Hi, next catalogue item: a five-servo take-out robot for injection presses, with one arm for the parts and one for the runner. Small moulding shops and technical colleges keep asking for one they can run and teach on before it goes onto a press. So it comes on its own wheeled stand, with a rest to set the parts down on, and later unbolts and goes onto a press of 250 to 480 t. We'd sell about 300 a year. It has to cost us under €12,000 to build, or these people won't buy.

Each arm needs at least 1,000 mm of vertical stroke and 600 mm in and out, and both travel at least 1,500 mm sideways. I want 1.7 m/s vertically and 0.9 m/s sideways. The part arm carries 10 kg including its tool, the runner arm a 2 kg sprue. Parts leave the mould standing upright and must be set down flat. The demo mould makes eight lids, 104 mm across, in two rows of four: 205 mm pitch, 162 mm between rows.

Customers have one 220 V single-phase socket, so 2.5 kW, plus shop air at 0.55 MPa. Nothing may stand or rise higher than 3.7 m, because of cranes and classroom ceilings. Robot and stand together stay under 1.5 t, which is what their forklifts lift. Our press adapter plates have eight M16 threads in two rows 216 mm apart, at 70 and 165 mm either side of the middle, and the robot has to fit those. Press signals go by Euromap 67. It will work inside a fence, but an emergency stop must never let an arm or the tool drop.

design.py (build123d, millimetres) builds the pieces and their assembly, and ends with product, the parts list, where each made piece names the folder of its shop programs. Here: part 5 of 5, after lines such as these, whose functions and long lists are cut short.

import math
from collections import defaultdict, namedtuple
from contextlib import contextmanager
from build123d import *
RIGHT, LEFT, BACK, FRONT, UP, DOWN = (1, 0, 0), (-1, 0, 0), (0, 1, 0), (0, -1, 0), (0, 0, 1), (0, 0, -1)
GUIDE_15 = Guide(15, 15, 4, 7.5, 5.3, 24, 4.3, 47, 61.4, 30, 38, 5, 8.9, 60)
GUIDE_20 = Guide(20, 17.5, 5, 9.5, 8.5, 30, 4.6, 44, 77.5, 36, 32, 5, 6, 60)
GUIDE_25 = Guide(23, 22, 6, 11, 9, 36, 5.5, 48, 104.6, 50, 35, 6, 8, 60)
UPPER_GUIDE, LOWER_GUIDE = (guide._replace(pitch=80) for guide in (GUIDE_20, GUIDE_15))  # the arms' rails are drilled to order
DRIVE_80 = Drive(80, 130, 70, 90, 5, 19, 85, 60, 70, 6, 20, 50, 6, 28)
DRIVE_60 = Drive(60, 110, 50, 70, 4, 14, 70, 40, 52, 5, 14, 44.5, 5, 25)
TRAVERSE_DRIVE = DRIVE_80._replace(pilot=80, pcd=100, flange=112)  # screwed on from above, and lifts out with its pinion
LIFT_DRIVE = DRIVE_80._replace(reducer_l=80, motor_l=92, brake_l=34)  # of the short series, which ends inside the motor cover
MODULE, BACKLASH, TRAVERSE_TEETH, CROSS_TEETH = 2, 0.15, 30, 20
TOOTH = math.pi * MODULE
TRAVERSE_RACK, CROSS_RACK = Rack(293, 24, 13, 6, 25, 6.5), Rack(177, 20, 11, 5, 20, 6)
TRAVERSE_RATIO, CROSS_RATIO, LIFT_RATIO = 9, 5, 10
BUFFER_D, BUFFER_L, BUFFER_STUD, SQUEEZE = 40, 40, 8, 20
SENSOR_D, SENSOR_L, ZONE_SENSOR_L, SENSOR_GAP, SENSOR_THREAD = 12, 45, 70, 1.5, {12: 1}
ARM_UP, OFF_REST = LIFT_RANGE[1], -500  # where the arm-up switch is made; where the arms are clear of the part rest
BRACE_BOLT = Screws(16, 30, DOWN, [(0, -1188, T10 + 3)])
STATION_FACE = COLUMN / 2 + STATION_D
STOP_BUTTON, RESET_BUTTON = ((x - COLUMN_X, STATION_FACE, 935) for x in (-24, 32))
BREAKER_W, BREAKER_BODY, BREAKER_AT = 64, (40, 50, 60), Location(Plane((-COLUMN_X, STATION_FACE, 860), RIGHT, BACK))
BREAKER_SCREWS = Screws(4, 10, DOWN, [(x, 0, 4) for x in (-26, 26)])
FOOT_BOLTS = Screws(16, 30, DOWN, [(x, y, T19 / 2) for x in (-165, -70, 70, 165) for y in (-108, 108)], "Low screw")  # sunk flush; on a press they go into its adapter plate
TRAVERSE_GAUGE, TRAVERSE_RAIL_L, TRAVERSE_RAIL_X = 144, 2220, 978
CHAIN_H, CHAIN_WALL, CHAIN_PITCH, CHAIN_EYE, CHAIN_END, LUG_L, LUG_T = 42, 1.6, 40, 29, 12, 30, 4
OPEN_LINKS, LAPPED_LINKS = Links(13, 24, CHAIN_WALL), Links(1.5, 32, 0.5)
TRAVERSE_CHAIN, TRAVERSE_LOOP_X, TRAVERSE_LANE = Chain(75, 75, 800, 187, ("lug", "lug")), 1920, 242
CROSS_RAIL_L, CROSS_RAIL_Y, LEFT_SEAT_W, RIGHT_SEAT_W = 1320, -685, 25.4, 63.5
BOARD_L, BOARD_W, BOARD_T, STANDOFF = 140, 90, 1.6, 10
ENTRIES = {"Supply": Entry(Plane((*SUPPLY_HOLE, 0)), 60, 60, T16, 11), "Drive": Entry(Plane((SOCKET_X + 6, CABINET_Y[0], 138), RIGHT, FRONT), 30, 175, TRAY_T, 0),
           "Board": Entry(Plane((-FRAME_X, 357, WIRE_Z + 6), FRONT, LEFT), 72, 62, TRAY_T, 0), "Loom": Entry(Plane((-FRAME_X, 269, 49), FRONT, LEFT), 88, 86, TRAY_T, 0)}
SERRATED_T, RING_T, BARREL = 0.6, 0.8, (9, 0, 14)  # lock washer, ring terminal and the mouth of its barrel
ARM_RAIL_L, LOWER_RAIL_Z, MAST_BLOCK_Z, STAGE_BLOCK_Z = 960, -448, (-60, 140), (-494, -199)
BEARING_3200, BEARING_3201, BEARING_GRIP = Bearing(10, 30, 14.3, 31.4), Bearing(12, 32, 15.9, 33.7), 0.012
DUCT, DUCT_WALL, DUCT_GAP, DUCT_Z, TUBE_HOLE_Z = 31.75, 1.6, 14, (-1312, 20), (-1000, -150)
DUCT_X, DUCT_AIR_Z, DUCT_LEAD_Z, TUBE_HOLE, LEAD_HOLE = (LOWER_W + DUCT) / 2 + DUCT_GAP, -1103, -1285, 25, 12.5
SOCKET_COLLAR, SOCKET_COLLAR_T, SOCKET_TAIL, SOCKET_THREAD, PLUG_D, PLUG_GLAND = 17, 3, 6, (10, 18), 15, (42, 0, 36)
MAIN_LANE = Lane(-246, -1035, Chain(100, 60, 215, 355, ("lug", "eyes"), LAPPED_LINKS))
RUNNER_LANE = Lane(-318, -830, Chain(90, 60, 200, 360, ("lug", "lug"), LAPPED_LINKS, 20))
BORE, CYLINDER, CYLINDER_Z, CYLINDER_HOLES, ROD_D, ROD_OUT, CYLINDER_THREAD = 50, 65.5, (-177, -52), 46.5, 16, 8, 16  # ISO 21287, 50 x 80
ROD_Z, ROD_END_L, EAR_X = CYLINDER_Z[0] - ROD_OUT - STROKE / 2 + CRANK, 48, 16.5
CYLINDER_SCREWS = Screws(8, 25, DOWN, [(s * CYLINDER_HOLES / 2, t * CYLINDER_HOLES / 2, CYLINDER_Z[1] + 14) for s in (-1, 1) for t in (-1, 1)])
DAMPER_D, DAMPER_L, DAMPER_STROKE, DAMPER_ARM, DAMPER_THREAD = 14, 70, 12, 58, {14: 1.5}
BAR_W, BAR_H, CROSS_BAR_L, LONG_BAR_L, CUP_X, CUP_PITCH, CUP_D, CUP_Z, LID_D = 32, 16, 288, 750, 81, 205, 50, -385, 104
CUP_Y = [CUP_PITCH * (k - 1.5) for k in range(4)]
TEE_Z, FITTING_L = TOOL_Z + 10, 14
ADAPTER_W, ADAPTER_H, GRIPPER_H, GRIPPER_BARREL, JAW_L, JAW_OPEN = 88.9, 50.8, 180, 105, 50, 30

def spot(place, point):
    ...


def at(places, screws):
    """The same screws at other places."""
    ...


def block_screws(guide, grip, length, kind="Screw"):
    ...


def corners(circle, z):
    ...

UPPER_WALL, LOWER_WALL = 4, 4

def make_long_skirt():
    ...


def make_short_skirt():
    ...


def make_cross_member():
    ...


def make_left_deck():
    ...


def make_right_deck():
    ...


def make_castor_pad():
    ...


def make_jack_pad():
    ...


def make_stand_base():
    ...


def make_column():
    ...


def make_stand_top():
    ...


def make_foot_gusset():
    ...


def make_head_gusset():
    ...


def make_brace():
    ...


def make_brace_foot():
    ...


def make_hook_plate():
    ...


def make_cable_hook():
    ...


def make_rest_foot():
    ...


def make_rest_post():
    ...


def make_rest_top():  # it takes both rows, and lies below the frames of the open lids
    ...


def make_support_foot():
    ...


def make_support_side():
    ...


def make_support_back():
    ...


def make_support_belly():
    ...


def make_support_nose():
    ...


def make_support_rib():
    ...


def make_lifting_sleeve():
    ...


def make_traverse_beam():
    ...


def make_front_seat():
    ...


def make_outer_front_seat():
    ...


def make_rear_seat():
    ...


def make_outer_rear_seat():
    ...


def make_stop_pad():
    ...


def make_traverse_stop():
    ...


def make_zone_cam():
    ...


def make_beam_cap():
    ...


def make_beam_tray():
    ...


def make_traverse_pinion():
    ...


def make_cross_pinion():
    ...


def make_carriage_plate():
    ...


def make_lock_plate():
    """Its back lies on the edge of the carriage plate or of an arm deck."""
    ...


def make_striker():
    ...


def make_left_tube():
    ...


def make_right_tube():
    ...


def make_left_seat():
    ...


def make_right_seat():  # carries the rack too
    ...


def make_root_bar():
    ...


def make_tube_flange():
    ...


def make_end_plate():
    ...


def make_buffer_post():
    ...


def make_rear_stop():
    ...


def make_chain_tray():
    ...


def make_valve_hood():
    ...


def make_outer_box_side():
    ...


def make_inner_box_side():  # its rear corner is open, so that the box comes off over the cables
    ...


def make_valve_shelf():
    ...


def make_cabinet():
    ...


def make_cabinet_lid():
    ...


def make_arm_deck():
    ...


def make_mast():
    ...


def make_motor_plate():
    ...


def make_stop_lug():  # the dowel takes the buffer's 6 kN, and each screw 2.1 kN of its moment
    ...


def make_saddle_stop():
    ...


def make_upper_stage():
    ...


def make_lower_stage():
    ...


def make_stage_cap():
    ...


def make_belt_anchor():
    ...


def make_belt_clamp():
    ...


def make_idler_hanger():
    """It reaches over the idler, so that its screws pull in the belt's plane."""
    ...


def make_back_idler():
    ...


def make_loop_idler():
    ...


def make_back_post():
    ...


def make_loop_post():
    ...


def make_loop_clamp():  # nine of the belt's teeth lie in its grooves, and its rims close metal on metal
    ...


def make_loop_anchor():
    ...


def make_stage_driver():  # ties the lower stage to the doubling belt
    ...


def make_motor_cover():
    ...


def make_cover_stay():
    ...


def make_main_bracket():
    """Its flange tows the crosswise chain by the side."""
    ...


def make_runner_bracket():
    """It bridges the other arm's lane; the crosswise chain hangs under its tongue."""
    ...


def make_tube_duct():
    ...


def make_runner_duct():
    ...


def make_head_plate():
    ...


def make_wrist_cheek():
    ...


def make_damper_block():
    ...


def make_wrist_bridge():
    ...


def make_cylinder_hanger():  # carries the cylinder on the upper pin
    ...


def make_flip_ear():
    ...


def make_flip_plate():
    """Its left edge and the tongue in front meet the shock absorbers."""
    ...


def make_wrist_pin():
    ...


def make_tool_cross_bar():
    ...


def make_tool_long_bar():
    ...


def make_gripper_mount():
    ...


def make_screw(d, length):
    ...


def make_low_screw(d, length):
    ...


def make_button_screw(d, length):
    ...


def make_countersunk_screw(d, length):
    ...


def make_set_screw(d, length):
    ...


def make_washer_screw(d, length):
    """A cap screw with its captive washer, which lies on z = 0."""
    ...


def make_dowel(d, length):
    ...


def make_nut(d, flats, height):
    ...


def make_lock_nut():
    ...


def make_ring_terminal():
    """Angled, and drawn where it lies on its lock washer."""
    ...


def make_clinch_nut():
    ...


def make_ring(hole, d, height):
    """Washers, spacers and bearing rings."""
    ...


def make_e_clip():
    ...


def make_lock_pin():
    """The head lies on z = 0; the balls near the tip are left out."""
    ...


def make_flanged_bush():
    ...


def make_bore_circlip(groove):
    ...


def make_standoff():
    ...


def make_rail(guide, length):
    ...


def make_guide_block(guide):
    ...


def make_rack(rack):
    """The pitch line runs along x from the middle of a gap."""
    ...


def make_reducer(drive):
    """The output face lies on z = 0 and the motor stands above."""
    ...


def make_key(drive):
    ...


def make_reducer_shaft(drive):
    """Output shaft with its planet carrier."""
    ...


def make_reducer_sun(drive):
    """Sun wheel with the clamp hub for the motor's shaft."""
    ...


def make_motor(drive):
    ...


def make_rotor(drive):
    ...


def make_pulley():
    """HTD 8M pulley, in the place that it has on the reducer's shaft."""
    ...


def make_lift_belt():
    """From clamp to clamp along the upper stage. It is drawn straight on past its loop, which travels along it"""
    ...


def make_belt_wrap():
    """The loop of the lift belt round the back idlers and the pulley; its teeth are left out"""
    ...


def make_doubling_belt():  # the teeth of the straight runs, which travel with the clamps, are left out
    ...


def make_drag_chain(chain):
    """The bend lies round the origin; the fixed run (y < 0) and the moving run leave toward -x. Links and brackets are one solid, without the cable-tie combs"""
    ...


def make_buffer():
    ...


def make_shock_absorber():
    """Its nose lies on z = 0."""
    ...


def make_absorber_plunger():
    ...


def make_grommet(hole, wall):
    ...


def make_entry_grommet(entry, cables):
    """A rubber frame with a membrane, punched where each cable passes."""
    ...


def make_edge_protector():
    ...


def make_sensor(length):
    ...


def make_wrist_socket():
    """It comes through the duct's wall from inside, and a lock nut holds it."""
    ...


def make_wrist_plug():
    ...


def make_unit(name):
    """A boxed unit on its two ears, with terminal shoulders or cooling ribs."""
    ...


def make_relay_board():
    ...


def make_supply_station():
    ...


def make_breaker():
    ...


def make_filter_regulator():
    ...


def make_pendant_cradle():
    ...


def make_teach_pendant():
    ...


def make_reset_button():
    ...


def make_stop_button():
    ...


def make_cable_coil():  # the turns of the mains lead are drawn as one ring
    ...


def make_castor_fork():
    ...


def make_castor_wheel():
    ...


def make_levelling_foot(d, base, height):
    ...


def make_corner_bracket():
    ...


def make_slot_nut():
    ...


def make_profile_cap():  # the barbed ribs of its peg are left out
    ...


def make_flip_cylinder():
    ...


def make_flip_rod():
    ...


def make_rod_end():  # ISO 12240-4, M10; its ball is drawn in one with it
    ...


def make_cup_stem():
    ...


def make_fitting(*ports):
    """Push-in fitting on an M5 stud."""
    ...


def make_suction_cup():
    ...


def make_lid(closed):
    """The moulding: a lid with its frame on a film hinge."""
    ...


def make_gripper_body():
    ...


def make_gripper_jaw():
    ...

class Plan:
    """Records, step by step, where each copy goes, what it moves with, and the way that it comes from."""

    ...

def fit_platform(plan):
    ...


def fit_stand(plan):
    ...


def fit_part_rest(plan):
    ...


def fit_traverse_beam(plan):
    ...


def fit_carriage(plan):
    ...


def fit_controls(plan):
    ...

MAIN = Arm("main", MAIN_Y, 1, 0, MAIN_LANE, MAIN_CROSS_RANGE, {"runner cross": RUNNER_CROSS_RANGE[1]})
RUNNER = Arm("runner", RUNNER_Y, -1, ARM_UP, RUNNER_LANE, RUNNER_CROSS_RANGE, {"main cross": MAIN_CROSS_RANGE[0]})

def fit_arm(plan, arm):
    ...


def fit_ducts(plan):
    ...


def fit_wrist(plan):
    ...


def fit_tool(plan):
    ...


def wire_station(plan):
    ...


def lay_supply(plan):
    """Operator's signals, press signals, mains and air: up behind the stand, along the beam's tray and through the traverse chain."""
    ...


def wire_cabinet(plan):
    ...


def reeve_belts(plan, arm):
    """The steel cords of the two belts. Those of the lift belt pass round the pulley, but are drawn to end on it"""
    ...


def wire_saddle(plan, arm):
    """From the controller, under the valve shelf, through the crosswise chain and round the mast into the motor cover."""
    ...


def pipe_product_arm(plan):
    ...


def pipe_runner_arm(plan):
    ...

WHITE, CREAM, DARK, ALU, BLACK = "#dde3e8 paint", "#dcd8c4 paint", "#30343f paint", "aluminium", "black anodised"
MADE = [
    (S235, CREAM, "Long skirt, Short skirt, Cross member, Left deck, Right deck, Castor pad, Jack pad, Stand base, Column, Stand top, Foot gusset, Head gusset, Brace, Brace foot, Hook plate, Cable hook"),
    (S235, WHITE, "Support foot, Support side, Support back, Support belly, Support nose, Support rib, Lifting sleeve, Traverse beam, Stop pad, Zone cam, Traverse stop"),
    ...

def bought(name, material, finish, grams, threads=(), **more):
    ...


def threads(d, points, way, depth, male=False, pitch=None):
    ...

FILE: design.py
def parts_list(plan):
    origin, stem_top = [(0, 0, 0)], [(0, 0, TEE_Z - FITTING_L)]
    pieces = {name: {"folder": name.lower().replace(" ", "_"), "material": material, "finish": finish} for material, finish, names in MADE for name in names.split(", ")}
    for name in plan.places:
        kind, _, size = name.rpartition(" ")
        standard = {"Screw": "ISO4762", "Button screw": "ISO7380", "Countersunk screw": "ISO10642", "Set screw": "ISO4026", "Dowel": "ISO2338",
                    "Nut": "ISO4032", "Thin nut": "ISO4035", "Lock nut": "ISO7040", "Washer": "ISO7089"}.get(kind)
        if standard:
            black = kind in ("Screw", "Set screw") and size != f"M{BRACE_BOLT.d}x{BRACE_BOLT.length}"
            pieces[name] = {"bought": f"{standard} {size}", "finish": "blackened steel" if black else "zinc steel"}
    for rail, runner, guide, size, length, per_metre, grams in (("Traverse", "Traverse", GUIDE_25, "25, low and long, C 33 kN", TRAVERSE_RAIL_L, 3.2, 570), ("Cross", "Cross", GUIDE_20, "20, standard", CROSS_RAIL_L, 2.2, 300),
                                                                ("Upper", "Mast", UPPER_GUIDE, "20, standard", ARM_RAIL_L, 2.2, 300), ("Lower", "Stage", LOWER_GUIDE, "15, flanged", ARM_RAIL_L, 1.45, 170)):
        unit = f"profile rail and carriage {size}, {length} long, holes at {guide.pitch}"
        pieces[f"{rail} rail"] = bought(unit, "bearing steel", "ground steel", round(per_metre * length))
        pieces[f"{runner} block"] = bought(unit, "bearing steel", "ground steel", grams, threads(guide.thread, block_screws(guide, 0, 0).at, DOWN, guide.deep))
    for kind, drive, ratio, rating, grams in (("Traverse", TRAVERSE_DRIVE, TRAVERSE_RATIO, "750 W 2.39 N m with encoder", (1700, 600, 1950, 330, 250)),
                                              ("Cross", DRIVE_60, CROSS_RATIO, "400 W 1.27 N m with encoder", (950, 320, 700, 160, 130)),
                                              ("Lift", LIFT_DRIVE, LIFT_RATIO, "750 W 2.39 N m with encoder and spring-applied brake 24 V 4 N m", (2250, 600, 1600, 330, 250))):
        motor, reducer = f"AC servo motor 220 V {rating}", f"planetary reducer size {drive.square}, {ratio}:1, with clamp hub and long shaft {drive.shaft_d} x {drive.shaft_l} on taper rollers"
        holes = threads(drive.screw, [] if drive.flange else corners(drive.pcd, 0), UP, 15) + threads(drive.motor_screw, corners(drive.motor_pcd, drive.reducer_l), DOWN, 12)
        pieces |= {f"{kind} motor": bought(motor, "aluminium", "black paint", grams[0]), f"{kind} rotor": bought(motor, "steel", "steel", grams[1]),
                   f"{kind} reducer": bought(reducer, "steel", ALU, grams[2], holes), f"{kind} reducer sun": bought(reducer, "steel", "steel", grams[4]),
                   f"{kind} reducer shaft": bought(reducer, "steel", "steel", grams[3], threads(drive.screw, [(0, 0, -drive.shaft_l)], UP, 14))}
    belt, ivory = "timing belt HTD 8M, 30 wide, open, polyurethane with steel cords", "#e6e2d0 plastic"
    chains = {"Traverse chain": TRAVERSE_CHAIN}
    for arm in (MAIN, RUNNER):
        chains |= {f"{arm.name.title()} lift chain": arm.chain, f"{arm.name.title()} cross chain": arm.lane.chain}
    for name, chain in chains.items():
        length = round(chain.fixed + chain.moving + math.pi * chain.radius, -1)
        finish = "#4c4c57 plastic" if chain.links is LAPPED_LINKS else "#26262a plastic"
        pieces[name] = bought(f"drag chain {CHAIN_H} x {chain.width}, radius {chain.radius}, {length:.0f} long, with end brackets and strain relief", "PA6", finish, round(0.7 * length))
    for name, rack, per_metre in (("Traverse rack", TRAVERSE_RACK, 4), ("Cross rack", CROSS_RACK, 2.7)):
        length = round(rack.teeth * TOOTH)
        pieces[name] = bought(f"gear rack module {MODULE}, {rack.bar} x {rack.bar}, {length} long, C45, teeth induction-hardened, ground all over to quality 7, counterbored", "steel", "blackened steel", round(per_metre * length))
    for name, entry in ENTRIES.items():
        pieces[f"{name} grommet"] = bought(f"split cable grommet with membrane, {entry.w} x {entry.h}", "rubber EPDM", "black rubber", 20)
    for kind in ("Elbow", "Tee", "Cross"):
        pieces[f"{kind} fitting"] = bought(f"push-in {kind.lower()} fitting M5 for 6 mm tube", "brass", "nickel", 16, threads(5, [(0, 0, -FITTING_L)], DOWN, 5, male=True))
    castor, bearing = "heavy swivel castor 125, cast nylon, 1000 kg", "double-row ball bearing"
    cylinder = "compact air cylinder 50 x 80, inside thread M10, with restrictors, pilot check valves and reed switches"
    gripper, absorber = "sprue gripper with air cylinder, 32 bore, toothed jaws and grip switch", "hydraulic shock absorber M14 x 1.5, stroke 12, 20 J, with return spring and stop nose"
    switch = "inductive proximity sensor M12 x 1, 24 V, range 4 mm, make and break outputs"
    lid = bought("flip-top lid from the press", "PP", "white plastic", 20, prop=True)
    return pieces | {
        "Lift belt": bought(belt, "rubber", ivory, 190), "Lift belt wrap": bought(belt, "rubber", ivory, 42),
        "Doubling belt": bought("timing belt HTD 5M, 20 wide, 2000 long, endless, polyurethane with steel cords", "rubber", ivory, 160),
        "Lift pulley": bought("timing pulley HTD 8M, 24 teeth, 30 mm belt, bore 20, keyway", "aluminium", ALU, 230),
        "Loop bearing outer ring": bought(bearing + " 3200-2RS", "bearing steel", "ground steel", 33), "Loop bearing inner ring": bought(bearing + " 3200-2RS", "bearing steel", "ground steel", 17),
        "Back bearing outer ring": bought(bearing + " 3201-2RS", "bearing steel", "ground steel", 38), "Back bearing inner ring": bought(bearing + " 3201-2RS", "bearing steel", "ground steel", 20),
        "Lock pin": bought("ball lock pin 12 x 30 with push button", "stainless steel", "stainless steel", 80),
        "Key 6": bought("parallel key DIN 6885 A 6 x 6 x 28", "steel", "steel", 8), "Key 5": bought("parallel key DIN 6885 A 5 x 5 x 25", "steel", "steel", 5),
        "Shaft washer M6": bought("shaft end washer 6.4 x 26 x 2", "steel", "zinc steel", 8), "Shaft washer M5": bought("shaft end washer 5.3 x 20 x 2", "steel", "zinc steel", 5),
        "Duct spacer": bought("spacer sleeve 4.3 x 12 x 14", "aluminium", ALU, 4),
        "Stage grommet": bought("cable grommet 25 for a 4 wall", "rubber", "black rubber", 1), "Duct grommet": bought("cable grommet 25 for a 1.6 wall", "rubber", "black rubber", 0.7),
        "Lead grommet": bought("cable grommet 12.5 for a 1.6 wall", "rubber", "black rubber", 0.3),
        "Wrist socket": bought("panel connector M12, rear mounting, 4 poles, 24 V, with moulded-on lead", "brass", "nickel", 18, threads(12, [(0, 0, SOCKET_THREAD[1])], DOWN, SOCKET_THREAD[1] + DUCT_WALL, male=True, pitch=1)),
        "Wrist plug": bought("angled connector M12, 4 poles, 24 V, keyed, with knurled coupling nut", "plastic", "black plastic", 14, threads(12, [(0, 0, SOCKET_THREAD[0])], UP, SOCKET_THREAD[1] - SOCKET_THREAD[0], pitch=1)),
        "Edge protector": bought("clip-on grommet strip with a steel clamping band, for 1 to 2 mm sheet", "rubber", "black rubber", 7),
        "E clip": {"bought": "DIN6799 9"}, "Clinch nut": {"bought": "CLINCH M4"},
        "Serrated lock washer": bought("serrated lock washer DIN 6798 A 5.3", "spring steel", "zinc steel", 0.3),
        "Ring terminal": bought("ring terminal M5, angled, for 2.5 mm2", "copper", "tin-plated copper", 2),
        "Loop circlip": bought("bore circlip DIN 472 30 x 1.2, groove 31.4 x 1.3", "spring steel", "blackened steel", 2),
        "Back circlip": bought("bore circlip DIN 472 32 x 1.2, groove 33.7 x 1.3", "spring steel", "blackened steel", 2),
        "Flanged bush": bought("flanged composite bush 12 x 14 x 12, flange 20", "mild steel strip with sintered bronze and PTFE lining", "tin-plated steel", 5),
        "Buffer": bought("urethane buffer 40 x 40, 60 J, with stud M8 x 10", "steel", "black rubber", 80, threads(BUFFER_STUD, origin, DOWN, 10, male=True)),
        "Shock absorber": bought(absorber, "steel", "nickel", 58, threads(DAMPER_D, origin, UP, DAMPER_L - 6, male=True, pitch=DAMPER_THREAD[DAMPER_D])),
        "Absorber plunger": bought(absorber, "steel", "chrome", 7),
        "Absorber nut": bought("lock nut M14 x 1.5", "steel", "zinc steel", 7, threads(DAMPER_D, origin, UP, 6, pitch=DAMPER_THREAD[DAMPER_D])),
        "Low screw M16x30": bought("low-head socket cap screw DIN 7984 M16 x 30", "steel", "zinc steel", 68, threads(FOOT_BOLTS.d, origin, DOWN, FOOT_BOLTS.length, male=True)),
        "Washer screw M5x22": bought("socket cap screw M5 x 22 with captive washer, ISO 10644", "steel", "blackened steel", 5, threads(5, origin, DOWN, 21, male=True)),
        "Proximity switch": bought(switch, "brass", "nickel", 26, threads(12, origin, UP, SENSOR_L - 8, male=True, pitch=1)),
        "Zone switch": bought(switch + ", long body", "brass", "nickel", 36, threads(12, origin, UP, ZONE_SENSOR_L - 8, male=True, pitch=1)),
        "Gap switch": bought("ultrasonic proximity sensor M12 x 1, 24 V, range 20 to 150 mm", "brass", "nickel", 26, threads(12, origin, UP, SENSOR_L - 8, male=True, pitch=1)),
        "Sensor nut": bought("lock nut M12 x 1", "brass", "nickel", 4, threads(12, origin, UP, 4, pitch=1)),
        "Standoff": bought("hexagon standoff M3 x 10, male and female", "brass", "brass", 2, threads(3, origin, DOWN, 6, male=True) + threads(3, [(0, 0, STANDOFF)], DOWN, 6)),
        "Servo controller": bought("five-axis servo drive and controller, 220 V 2.5 kVA, with dynamic brakes and fan", "aluminium", "dark grey paint", 4500),
        "Breaker": bought("circuit breaker with lockable rotary handle, two poles, 230 V 16 A", "plastic", "white plastic", 220),
        "Mains filter": bought("mains filter 250 V 16 A", "steel", "zinc steel", 300),
        "Contactor": bought("contactor 25 A with mirror contact, coil 24 V 3 W", "plastic", "grey plastic", 380),
        "Safety relay": bought("configurable safety relay 24 V, PL e: 20 inputs, 2 test pulses, 3 safe outputs, 3 force-guided contact paths, monitored reset", "plastic", "yellow plastic", 400),
        "Power supply": bought("power supply 24 V 100 W", "aluminium", ALU, 400),
        "Braking resistor": bought("braking resistor 50 ohm 200 W", "aluminium", ALU, 450),
        "Valve island": bought("valve island 24 V: 5/3 wrist valve and two bistable grip valves on a supply of their own, two ejectors with vacuum switches", "aluminium", ALU, 1100),
        "Filter regulator": bought("air filter regulator G1/4 with gauge, drain, lockable dump valve and bracket", "aluminium", "grey plastic", 400),
        "Supply station": bought("connector box with mains inlet socket 230 V 16 A, 50-pole Euromap 67 socket, gate and pendant sockets, air coupling and cable glands", "aluminium", "light grey paint", 1600,
                                 threads(22, [STOP_BUTTON, RESET_BUTTON], FRONT, 25, pitch=1) + threads(4, [(x, STATION_FACE, z) for x, _, z in at(BREAKER_AT, BREAKER_SCREWS).at], FRONT, 12)),
        "Reset button": bought("push button 22 mm, one make contact", "plastic", "blue plastic", 30, threads(22, origin, DOWN, 20, male=True, pitch=1)),
        "Teach pendant": bought("teach pendant 24 V with touch screen, mode key, enabling switch and emergency stop", "plastic", "black plastic", 1100),
        "Pendant cradle": bought("wall cradle for the teach pendant", "plastic", "black plastic", 180),
        "Stop button": bought("emergency stop button 22 mm, two break contacts", "plastic", "red plastic", 60, threads(22, origin, DOWN, 20, male=True, pitch=1)),
        "Cable coil": bought("mains lead with plug, 3 x 2.5 mm2, coiled", "rubber", "black rubber", 3000),
        "Castor fork": bought(castor, "steel", "zinc steel", 1900), "Castor wheel": bought(castor, "PA6", ivory, 700),
        "Levelling jack": bought("levelling foot M16 x 170, base 60", "steel", "zinc steel", 450, threads(16, [(0, 0, 30)], UP, 170, male=True)),
        "Rest jack": bought("levelling foot M8 x 55, base 40", "steel", "zinc steel", 60, threads(8, [(0, 0, 15)], UP, 55, male=True)),
        "Corner bracket": bought("corner bracket 42 x 42 for 45 profile", "aluminium", ALU, 55),
        "Slot nut": bought("slot nut for slot 10, M8", "steel", "zinc steel", 18, threads(8, origin, DOWN, 8)),
        "Profile cap": bought("end cap for 45 profile", "PA6", "black plastic", 7),
        "Flip cylinder": bought(cylinder, "aluminium", ALU, 695, threads(8, [(x, y, CYLINDER_Z[1]) for x, y, _ in CYLINDER_SCREWS.at], DOWN, CYLINDER_THREAD)),
        "Flip rod": bought(cylinder, "stainless steel", "stainless steel", 133, threads(10, [(0, 0, ROD_Z)], UP, CYLINDER_THREAD)),
        "Rod end": bought("rod end M10, male, bore 10", "steel", "blackened steel", 56, threads(10, [(0, 0, ROD_END_L)], DOWN, 29, male=True)),
        "Cup stem": bought("suction cup stem M8, hollow", "brass", "nickel", 40, threads(8, stem_top, DOWN, 28, male=True) + threads(5, stem_top, DOWN, 7)),
        "Suction cup": bought("vacuum suction cup 50 mm, flat, silicone, 66 N", "silicone", "#4a62b8 plastic", 9),
        "Open lid": lid, "Closed lid": lid,
        "Sprue gripper": bought(gripper, "aluminium", "#6c7470 paint", 720), "Gripper jaw": bought(gripper, "aluminium", ALU, 75),
    }


if __name__ == "__main__":
    plan = Plan()
    for fit in (fit_platform, fit_stand, fit_traverse_beam, fit_carriage, fit_controls):
        fit(plan)
    for each in (RUNNER, MAIN):
        fit_arm(plan, each)
        reeve_belts(plan, each)
        wire_saddle(plan, each)
    for fit in (fit_ducts, fit_wrist, fit_tool, fit_part_rest, wire_station, lay_supply, wire_cabinet, pipe_product_arm, pipe_runner_arm):
        fit(plan)

    def placed(piece, shape):
        return [place * shape for place in plan.places[piece]]

    assembly = Compound(children=[
        *placed("Long skirt", make_long_skirt()),  # Long skirt
        *placed("Short skirt", make_short_skirt()),  # Short skirt
        *placed("Cross member", make_cross_member()),  # Cross member
        *placed("Castor pad", make_castor_pad()),  # Castor pad
        *placed("Jack pad", make_jack_pad()),  # Jack pad
        *placed("Left deck", make_left_deck()),  # Left deck
        *placed("Right deck", make_right_deck()),  # Right deck
        *placed("Castor fork", make_castor_fork()),  # Castor fork
        *placed("Castor wheel", make_castor_wheel()),  # Castor wheel
        *placed("Nut M16", make_nut(16, 24, 14.8)),  # Nut M16
        *placed("Levelling jack", make_levelling_foot(16, 60, 200)),  # Levelling jack
        *placed("Stand base", make_stand_base()),  # Stand base
        *placed("Column", make_column()),  # Column
        *placed("Stand top", make_stand_top()),  # Stand top
        *placed("Foot gusset", make_foot_gusset()),  # Foot gusset
        *placed("Head gusset", make_head_gusset()),  # Head gusset
        *placed("Brace", make_brace()),  # Brace
        *placed("Brace foot", make_brace_foot()),  # Brace foot
        *placed("Hook plate", make_hook_plate()),  # Hook plate
        *placed("Cable hook", make_cable_hook()),  # Cable hook
        *placed("Washer M16", make_ring(17, 30, 3)),  # Washer M16
        *placed("Lock pin", make_lock_pin()),  # Lock pin
        *placed("Lock plate", make_lock_plate()),  # Lock plate
        *placed("Supply station", make_supply_station()),  # Supply station
        *placed("Serrated lock washer", make_ring(5.3, 10, SERRATED_T)),  # Serrated lock washer
        *placed("Ring terminal", make_ring_terminal()),  # Ring terminal
        *placed("Stop button", make_stop_button()),  # Stop button
        *placed("Reset button", make_reset_button()),  # Reset button
        *placed("Breaker", make_breaker()),  # Breaker
        *placed("Filter regulator", make_filter_regulator()),  # Filter regulator
        *placed("Pendant cradle", make_pendant_cradle()),  # Pendant cradle
        *placed("Teach pendant", make_teach_pendant()),  # Teach pendant
        *placed("Cable coil", make_cable_coil()),  # Cable coil
        *placed("Support foot", make_support_foot()),  # Support foot
        *placed("Support side", make_support_side()),  # Support side
        *placed("Support rib", make_support_rib()),  # Support rib
        *placed("Lifting sleeve", make_lifting_sleeve()),  # Lifting sleeve
        *placed("Support back", make_support_back()),  # Support back
        *placed("Support belly", make_support_belly()),  # Support belly
        *placed("Support nose", make_support_nose()),  # Support nose
        *placed("Traverse beam", make_traverse_beam()),  # Traverse beam
        *placed("Front seat", make_front_seat()),  # Front seat
        *placed("Outer front seat", make_outer_front_seat()),  # Outer front seat
        *placed("Rear seat", make_rear_seat()),  # Rear seat
        *placed("Outer rear seat", make_outer_rear_seat()),  # Outer rear seat

        *placed("Stop pad", make_stop_pad()),  # Stop pad
        *placed("Zone cam", make_zone_cam()),  # Zone cam
        *placed("Traverse stop", make_traverse_stop()),  # Traverse stop
        *placed("Buffer", make_buffer()),  # Buffer
        *placed("Traverse rail", make_rail(GUIDE_25, TRAVERSE_RAIL_L)),  # Traverse rail
        *placed("Traverse rack", make_rack(TRAVERSE_RACK)),  # Traverse rack
        *placed("Beam tray", make_beam_tray()),  # Beam tray
        *placed("Beam cap", make_beam_cap()),  # Beam cap
        *placed("Traverse block", make_guide_block(GUIDE_25)),  # Traverse block
        *placed("Carriage plate", make_carriage_plate()),  # Carriage plate
        *placed("Striker", make_striker()),  # Striker
        *placed("Traverse reducer", make_reducer(TRAVERSE_DRIVE)),  # Traverse reducer
        *placed("Traverse reducer shaft", make_reducer_shaft(TRAVERSE_DRIVE)),  # Traverse reducer shaft
        *placed("Traverse reducer sun", make_reducer_sun(TRAVERSE_DRIVE)),  # Traverse reducer sun
        *placed("Key 6", make_key(DRIVE_80)),  # Key 6
        *placed("Traverse pinion", make_traverse_pinion()),  # Traverse pinion
        *placed("Shaft washer M6", make_ring(6.4, 26, 2)),  # Shaft washer M6
        *placed("Traverse motor", make_motor(TRAVERSE_DRIVE)),  # Traverse motor
        *placed("Traverse rotor", make_rotor(TRAVERSE_DRIVE)),  # Traverse rotor
        *placed("Proximity switch", make_sensor(SENSOR_L)),  # Proximity switch
        *placed("Zone switch", make_sensor(ZONE_SENSOR_L)),  # Zone switch
        *placed("Gap switch", make_sensor(SENSOR_L)),  # Gap switch
        *placed("Sensor nut", make_nut(12, 17, 4)),  # Sensor nut
        *placed("Rear stop", make_rear_stop()),  # Rear stop
        *placed("Left tube", make_left_tube()),  # Left tube
        *placed("Left seat", make_left_seat()),  # Left seat
        *placed("Root bar", make_root_bar()),  # Root bar
        *placed("Tube flange", make_tube_flange()),  # Tube flange
        *placed("Right tube", make_right_tube()),  # Right tube
        *placed("Right seat", make_right_seat()),  # Right seat
        *placed("Cross rail", make_rail(GUIDE_20, CROSS_RAIL_L)),  # Cross rail
        *placed("Cross rack", make_rack(CROSS_RACK)),  # Cross rack
        *placed("Cross block", make_guide_block(GUIDE_20)),  # Cross block
        *placed("End plate", make_end_plate()),  # End plate
        *placed("Buffer post", make_buffer_post()),  # Buffer post
        *placed("Chain tray", make_chain_tray()),  # Chain tray
        *placed("Traverse chain", make_drag_chain(TRAVERSE_CHAIN)),  # Traverse chain
        *placed("Lock nut M5", make_lock_nut()),  # Lock nut M5
        *placed("Valve shelf", make_valve_shelf()),  # Valve shelf
        *placed("Clinch nut", make_clinch_nut()),  # Clinch nut
        *placed("Servo controller", make_unit("Servo controller")),  # Servo controller
        *placed("Mains filter", make_unit("Mains filter")),  # Mains filter
        *placed("Contactor", make_unit("Contactor-1")),  # Contactor
        *placed("Power supply", make_unit("Power supply")),  # Power supply
        *placed("Braking resistor", make_unit("Braking resistor")),  # Braking resistor
        *placed("Valve island", make_unit("Valve island")),  # Valve island
        *placed("Safety relay", make_unit("Safety relay")),  # Safety relay
        *placed("Standoff", make_standoff()),  # Standoff
        *placed("Relay board", make_relay_board()),  # Relay board
        *placed("Cabinet", make_cabinet()),  # Cabinet
        *placed("Supply grommet", make_entry_grommet(ENTRIES["Supply"], plan.cables)),  # Supply grommet
        *placed("Drive grommet", make_entry_grommet(ENTRIES["Drive"], plan.cables)),  # Drive grommet
        *placed("Board grommet", make_entry_grommet(ENTRIES["Board"], plan.cables)),  # Board grommet
        *placed("Loom grommet", make_entry_grommet(ENTRIES["Loom"], plan.cables)),  # Loom grommet
        *placed("Cabinet lid", make_cabinet_lid()),  # Cabinet lid
        *placed("Valve hood", make_valve_hood()),  # Valve hood
        *placed("Outer box side", make_outer_box_side()),  # Outer box side
        *placed("Inner box side", make_inner_box_side()),  # Inner box side
        *placed("Edge protector", make_edge_protector()),  # Edge protector
        *placed("Upper stage", make_upper_stage()),  # Upper stage
        *placed("Upper rail", make_rail(UPPER_GUIDE, ARM_RAIL_L)),  # Upper rail
        *placed("Stage block", make_guide_block(GUIDE_15)),  # Stage block
        *placed("Mast block", make_guide_block(GUIDE_20)),  # Mast block
        *placed("Lower stage", make_lower_stage()),  # Lower stage
        *placed("Stage grommet", make_grommet(TUBE_HOLE, LOWER_WALL)),  # Stage grommet
        *placed("Lower rail", make_rail(LOWER_GUIDE, ARM_RAIL_L)),  # Lower rail
        *placed("Idler hanger", make_idler_hanger()),  # Idler hanger
        *placed("Loop post", make_loop_post()),  # Loop post
        *placed("Loop idler", make_loop_idler()),  # Loop idler
        *placed("Loop bearing outer ring", make_ring(20.1, BEARING_3200.d, BEARING_3200.w)),  # Loop bearing outer ring
        *placed("Loop bearing inner ring", make_ring(BEARING_3200.bore, 20, BEARING_3200.w)),  # Loop bearing inner ring
        *placed("Loop circlip", make_bore_circlip(BEARING_3200.groove)),  # Loop circlip
        *placed("Back bearing outer ring", make_ring(22.1, BEARING_3201.d, BEARING_3201.w)),  # Back bearing outer ring
        *placed("Back bearing inner ring", make_ring(BEARING_3201.bore, 22, BEARING_3201.w)),  # Back bearing inner ring
        *placed("Back circlip", make_bore_circlip(BEARING_3201.groove)),  # Back circlip
        *placed("Stage cap", make_stage_cap()),  # Stage cap
        *placed("Belt anchor", make_belt_anchor()),  # Belt anchor
        *placed("Doubling belt", make_doubling_belt()),  # Doubling belt
        *placed("Stage driver", make_stage_driver()),  # Stage driver
        *placed("Loop clamp", make_loop_clamp()),  # Loop clamp
        *placed("Motor plate", make_motor_plate()),  # Motor plate
        *placed("Lift reducer", make_reducer(LIFT_DRIVE)),  # Lift reducer
        *placed("Lift reducer shaft", make_reducer_shaft(LIFT_DRIVE)),  # Lift reducer shaft
        *placed("Lift reducer sun", make_reducer_sun(LIFT_DRIVE)),  # Lift reducer sun
        *placed("Lift pulley", make_pulley()),  # Lift pulley
        *placed("Lift motor", make_motor(LIFT_DRIVE)),  # Lift motor
        *placed("Lift rotor", make_rotor(LIFT_DRIVE)),  # Lift rotor
        *placed("Back post", make_back_post()),  # Back post
        *placed("Back idler", make_back_idler()),  # Back idler
        *placed("Stop lug", make_stop_lug()),  # Stop lug
        *placed("Saddle stop", make_saddle_stop()),  # Saddle stop
        *placed("Arm deck", make_arm_deck()),  # Arm deck
        *placed("Mast", make_mast()),  # Mast
        *placed("Cross reducer", make_reducer(DRIVE_60)),  # Cross reducer
        *placed("Cross reducer shaft", make_reducer_shaft(DRIVE_60)),  # Cross reducer shaft
        *placed("Cross reducer sun", make_reducer_sun(DRIVE_60)),  # Cross reducer sun
        *placed("Key 5", make_key(DRIVE_60)),  # Key 5
        *placed("Cross pinion", make_cross_pinion()),  # Cross pinion
        *placed("Shaft washer M5", make_ring(5.3, 20, 2)),  # Shaft washer M5
        *placed("Cross motor", make_motor(DRIVE_60)),  # Cross motor
        *placed("Cross rotor", make_rotor(DRIVE_60)),  # Cross rotor
        *placed("Loop anchor", make_loop_anchor()),  # Loop anchor
        *placed("Lift belt wrap", make_belt_wrap()),  # Lift belt wrap
        *placed("Lift belt", make_lift_belt()),  # Lift belt
        *placed("Belt clamp", make_belt_clamp()),  # Belt clamp
        *placed("Cover stay", make_cover_stay()),  # Cover stay
        *placed("Motor cover", make_motor_cover()),  # Motor cover
        *placed("Runner bracket", make_runner_bracket()),  # Runner bracket
        *placed("Runner lift chain", make_drag_chain(RUNNER.chain)),  # Runner lift chain
        *placed("Head plate", make_head_plate()),  # Head plate
        *placed("Runner cross chain", make_drag_chain(RUNNER_LANE.chain)),  # Runner cross chain
        *placed("Main bracket", make_main_bracket()),  # Main bracket
        *placed("Main lift chain", make_drag_chain(MAIN.chain)),  # Main lift chain
        *placed("Main cross chain", make_drag_chain(MAIN_LANE.chain)),  # Main cross chain
        *placed("Duct spacer", make_ring(4.3, 12, DUCT_GAP)),  # Duct spacer
        *placed("Tube duct", make_tube_duct()),  # Tube duct
        *placed("Runner duct", make_runner_duct()),  # Runner duct
        *placed("Duct grommet", make_grommet(TUBE_HOLE, DUCT_WALL)),  # Duct grommet
        *placed("Lead grommet", make_grommet(LEAD_HOLE, DUCT_WALL)),  # Lead grommet
        *placed("Wrist socket", make_wrist_socket()),  # Wrist socket
        *placed("Wrist plug", make_wrist_plug()),  # Wrist plug
        *placed("Wrist bridge", make_wrist_bridge()),  # Wrist bridge
        *placed("Wrist cheek", make_wrist_cheek()),  # Wrist cheek
        *placed("Flip plate", make_flip_plate()),  # Flip plate
        *placed("Flip ear", make_flip_ear()),  # Flip ear
        *placed("Flanged bush", make_flanged_bush()),  # Flanged bush
        *placed("Flip cylinder", make_flip_cylinder()),  # Flip cylinder
        *placed("Flip rod", make_flip_rod()),  # Flip rod
        *placed("Cylinder hanger", make_cylinder_hanger()),  # Cylinder hanger
        *placed("Thin nut M10", make_nut(10, 16, 5)),  # Thin nut M10
        *placed("Rod end", make_rod_end()),  # Rod end
        *placed("Wrist pin", make_wrist_pin()),  # Wrist pin
        *placed("E clip", make_e_clip()),  # E clip
        *placed("Damper block", make_damper_block()),  # Damper block
        *placed("Shock absorber", make_shock_absorber()),  # Shock absorber
        *placed("Absorber plunger", make_absorber_plunger()),  # Absorber plunger
        *placed("Absorber nut", make_nut(DAMPER_D, 19, 6)),  # Absorber nut
        *placed("Tool cross bar", make_tool_cross_bar()),  # Tool cross bar
        *placed("Tool long bar", make_tool_long_bar()),  # Tool long bar
        *placed("Cup stem", make_cup_stem()),  # Cup stem
        *placed("Thin nut M8", make_nut(8, 13, 4)),  # Thin nut M8
        *placed("Elbow fitting", make_fitting(BACK)),  # Elbow fitting
        *placed("Tee fitting", make_fitting(BACK, FRONT)),  # Tee fitting
        *placed("Cross fitting", make_fitting(BACK, FRONT, UP)),  # Cross fitting
        *placed("Suction cup", make_suction_cup()),  # Suction cup
        *placed("Open lid", make_lid(closed=False)),  # Open lid
        *placed("Closed lid", make_lid(closed=True)),  # Closed lid
        *placed("Gripper mount", make_gripper_mount()),  # Gripper mount
        *placed("Sprue gripper", make_gripper_body()),  # Sprue gripper
        *placed("Gripper jaw", make_gripper_jaw()),  # Gripper jaw
        *placed("Rest top", make_rest_top()),  # Rest top
        *placed("Rest foot", make_rest_foot()),  # Rest foot
        *placed("Slot nut", make_slot_nut()),  # Slot nut
        *placed("Corner bracket", make_corner_bracket()),  # Corner bracket
        *placed("Profile cap", make_profile_cap()),  # Profile cap
        *placed("Rest jack", make_levelling_foot(8, 40, 70)),  # Rest jack
        *placed("Rest post", make_rest_post()),  # Rest post
        *placed("Button screw M4x8", make_button_screw(4, 8)),  # Button screw M4x8
        *placed("Button screw M5x8", make_button_screw(5, 8)),  # Button screw M5x8
        *placed("Button screw M5x10", make_button_screw(5, 10)),  # Button screw M5x10
        *placed("Button screw M5x50", make_button_screw(5, 50)),  # Button screw M5x50
        *placed("Countersunk screw M5x20", make_countersunk_screw(5, 20)),  # Countersunk screw M5x20
        *placed("Set screw M6x16", make_set_screw(6, 16)),  # Set screw M6x16
        *placed("Washer screw M5x22", make_washer_screw(5, 22)),  # Washer screw M5x22
        *placed("Dowel 6x20", make_dowel(6, 20)),  # Dowel 6x20
        *placed("Dowel 6x28", make_dowel(6, 28)),  # Dowel 6x28
        *placed("Dowel 5x20", make_dowel(5, 20)),  # Dowel 5x20
        *placed("Dowel 10x28", make_dowel(10, 28)),  # Dowel 10x28
        *placed("Dowel 10x60", make_dowel(10, 60)),  # Dowel 10x60
        *placed("Screw M3x6", make_screw(3, 6)),  # Screw M3x6
        *placed("Screw M4x10", make_screw(4, 10)),  # Screw M4x10
        *placed("Screw M4x16", make_screw(4, 16)),  # Screw M4x16
        *placed("Screw M4x20", make_screw(4, 20)),  # Screw M4x20
        *placed("Screw M4x35", make_screw(4, 35)),  # Screw M4x35
        *placed("Screw M4x40", make_screw(4, 40)),  # Screw M4x40
        *placed("Screw M4x55", make_screw(4, 55)),  # Screw M4x55
        *placed("Screw M5x10", make_screw(5, 10)),  # Screw M5x10
        *placed("Screw M5x12", make_screw(5, 12)),  # Screw M5x12
        *placed("Screw M5x16", make_screw(5, 16)),  # Screw M5x16
        *placed("Screw M5x20", make_screw(5, 20)),  # Screw M5x20
        *placed("Screw M5x25", make_screw(5, 25)),  # Screw M5x25
        *placed("Screw M5x30", make_screw(5, 30)),  # Screw M5x30
        *placed("Screw M5x60", make_screw(5, 60)),  # Screw M5x60
        *placed("Screw M5x65", make_screw(5, 65)),  # Screw M5x65
        *placed("Screw M6x12", make_screw(6, 12)),  # Screw M6x12
        *placed("Screw M6x16", make_screw(6, 16)),  # Screw M6x16
        *placed("Screw M6x20", make_screw(6, 20)),  # Screw M6x20
        *placed("Screw M6x25", make_screw(6, 25)),  # Screw M6x25
        *placed("Screw M6x30", make_screw(6, 30)),  # Screw M6x30
        *placed("Screw M6x35", make_screw(6, 35)),  # Screw M6x35
        *placed("Screw M8x16", make_screw(8, 16)),  # Screw M8x16
        *placed("Screw M8x25", make_screw(8, 25)),  # Screw M8x25
        *placed("Screw M8x30", make_screw(8, 30)),  # Screw M8x30
        *placed("Screw M8x65", make_screw(8, 65)),  # Screw M8x65
        *placed("Screw M10x30", make_screw(10, 30)),  # Screw M10x30
        *placed("Screw M12x45", make_screw(12, 45)),  # Screw M12x45
        *placed("Screw M10x50", make_screw(10, 50)),  # Screw M10x50
        *placed("Screw M16x30", make_screw(16, 30)),  # Screw M16x30
        *placed("Screw M16x40", make_screw(16, 40)),  # Screw M16x40
        *placed("Low screw M16x30", make_low_screw(16, 30)),  # Low screw M16x30
    ])

    product = {
        "name": "Five-servo take-out robot on its show stand",
        "yearly": 300,
        "pieces": parts_list(plan),
        "bodies": plan.bodies,
        "joins": plan.joins,  # welds are MAG fillets; the corners of the valve box are TIG seams
        "joints": plan.joints,
        "loops": plan.loops,
        "stops": plan.stops,
        "followers": plan.followers,
        "couples": plan.couples,
        "drives": plan.drives,
        "tools": plan.tools,
        "slings": plan.slings,  # drag chains, screwed to two links: they roll on in a bend of one radius and never pull taut
        # Rails. 220 V AC, 12 A: supply station with its breaker 16 A, mains cable 3 x 2.5 mm2, filter; from there to the 24 V supply, and by
        #   two contactors in series to the servo controller, whose link dumps into the braking resistor.
        #   Earth: from the station to the stand; by the mains cable to the carriage plate, and on to cabinet and lid; by each motor cable to its saddle.
        #   24 V DC, 4.2 A: supply, relay board (fuse 4 A); controller and its fan 1.2 A, ejectors and sensors 0.4 A, pendant 0.3 A, safety relay,
        #   contactors and relays 0.5 A. Stop rail, 24 V from a safe output of the safety relay: brakes 2 x 0.4 A, wrist and grip valves 0.2 A.
        #   Air, 0.55 MPa: filter regulator, station, 10 mm hose, valve island.
        # Motors, each on its own inverter of the controller by a 7.5 mm cable, 4 x 1 + 2 x 0.5 mm2: traverse and both lifts 4.2 A, 12.6 A peak;
        #   both crosswise 2.8 A, 8.4 A peak. Encoders: a 6.5 mm cable each, to the controller's serial inputs.
        # Brakes of the lifts: the controller's brake outputs, fed from the stop rail, on the two thin cores of the motor cables.
        # Switches: two limits and the zone on the traverse, limit and arm-up on each saddle, and the gap between the arms; a 4 mm cable each, to
        #   the controller's inputs. Arm-up and zone are looped through its terminals and the board to the safety relay.
        # Wrist reed switches (spiral cable, M12 plug), grip switch (4 mm cable), vacuum switches and valves: the valve island, and its 6 mm bus cable to the controller.
        # Pendant, stop button, reset button and gate socket: the station, 9 mm operator cable of 14 cores, board; on to controller and safety relay.
        # Press, Euromap 67: the station, 11 mm cable of 24 cores, board. To the controller: mould open, mould closed, ejector back and forward, automatic,
        #   reject. From it, by four relays: enable mould closure, robot mode, enable ejector back and forward. To the safety relay, two channels each:
        #   the press's emergency stop and its guards. From its force-guided contacts: the robot's emergency stop, two channels, and mould area free,
        #   which needs the controller's consent, no stop, and either both arm-up switches or the zone switch.
        # Stop: both stop buttons, gate (or, in teach mode, the enabling switch) and press lie on two test pulses, so that a short shows. The safety relay drops
        #   each contactor by an output of its own, and the stop rail: the drives short their motors, the brakes close, the wrist's valve centres and its check
        #   valves lock the cylinder; grip and vacuum stay on. It closes again only on the reset button, with both mirror contacts made.
        #   Racks and belts are open, like the arms themselves: the robot works inside a fence
        "cables": plan.cables,
        "order": plan.order,
        "show": [
            {"move": {"main lift": ARM_UP}, "seconds": 0.6},  # rise from the part rest
            {"move": {"traverse": -1400, "main cross": -330, "flip": 90, "grip": JAW_OPEN}, "seconds": 1.6},  # over the mould, tool upright
            {"move": {"main lift": 140, "runner lift": -280, "runner cross": -160}, "seconds": 0.5},  # in between the mould's halves
            {"move": {"main cross": -480, "runner cross": -60, "grip": 0}, "seconds": 0.3},  # take parts and sprue
            {"move": {"main cross": -330, "runner cross": -160}, "seconds": 0.3},  # draw them off
            {"move": {"main lift": ARM_UP, "runner lift": 0}, "seconds": 0.5},
            {"move": {"traverse": 0, "main cross": 0, "runner cross": 0, "flip": 0}, "seconds": 1.6},  # out past the safety door
            {"move": {"main lift": 0}, "seconds": 0.6},
        ],
        "spec": {"grams": 1340000, "volts": 220, "watts": 2500,
                 "flows": [{"of": "air", "in": spot(MAIN.head_datum, (CUP_X, CUP_Y[2], CUP_Z + 12)), "out": spot(MAIN.head_datum, (CUP_X, CUP_Y[2], TEE_Z + 8)), "bore": 2}]},
    }
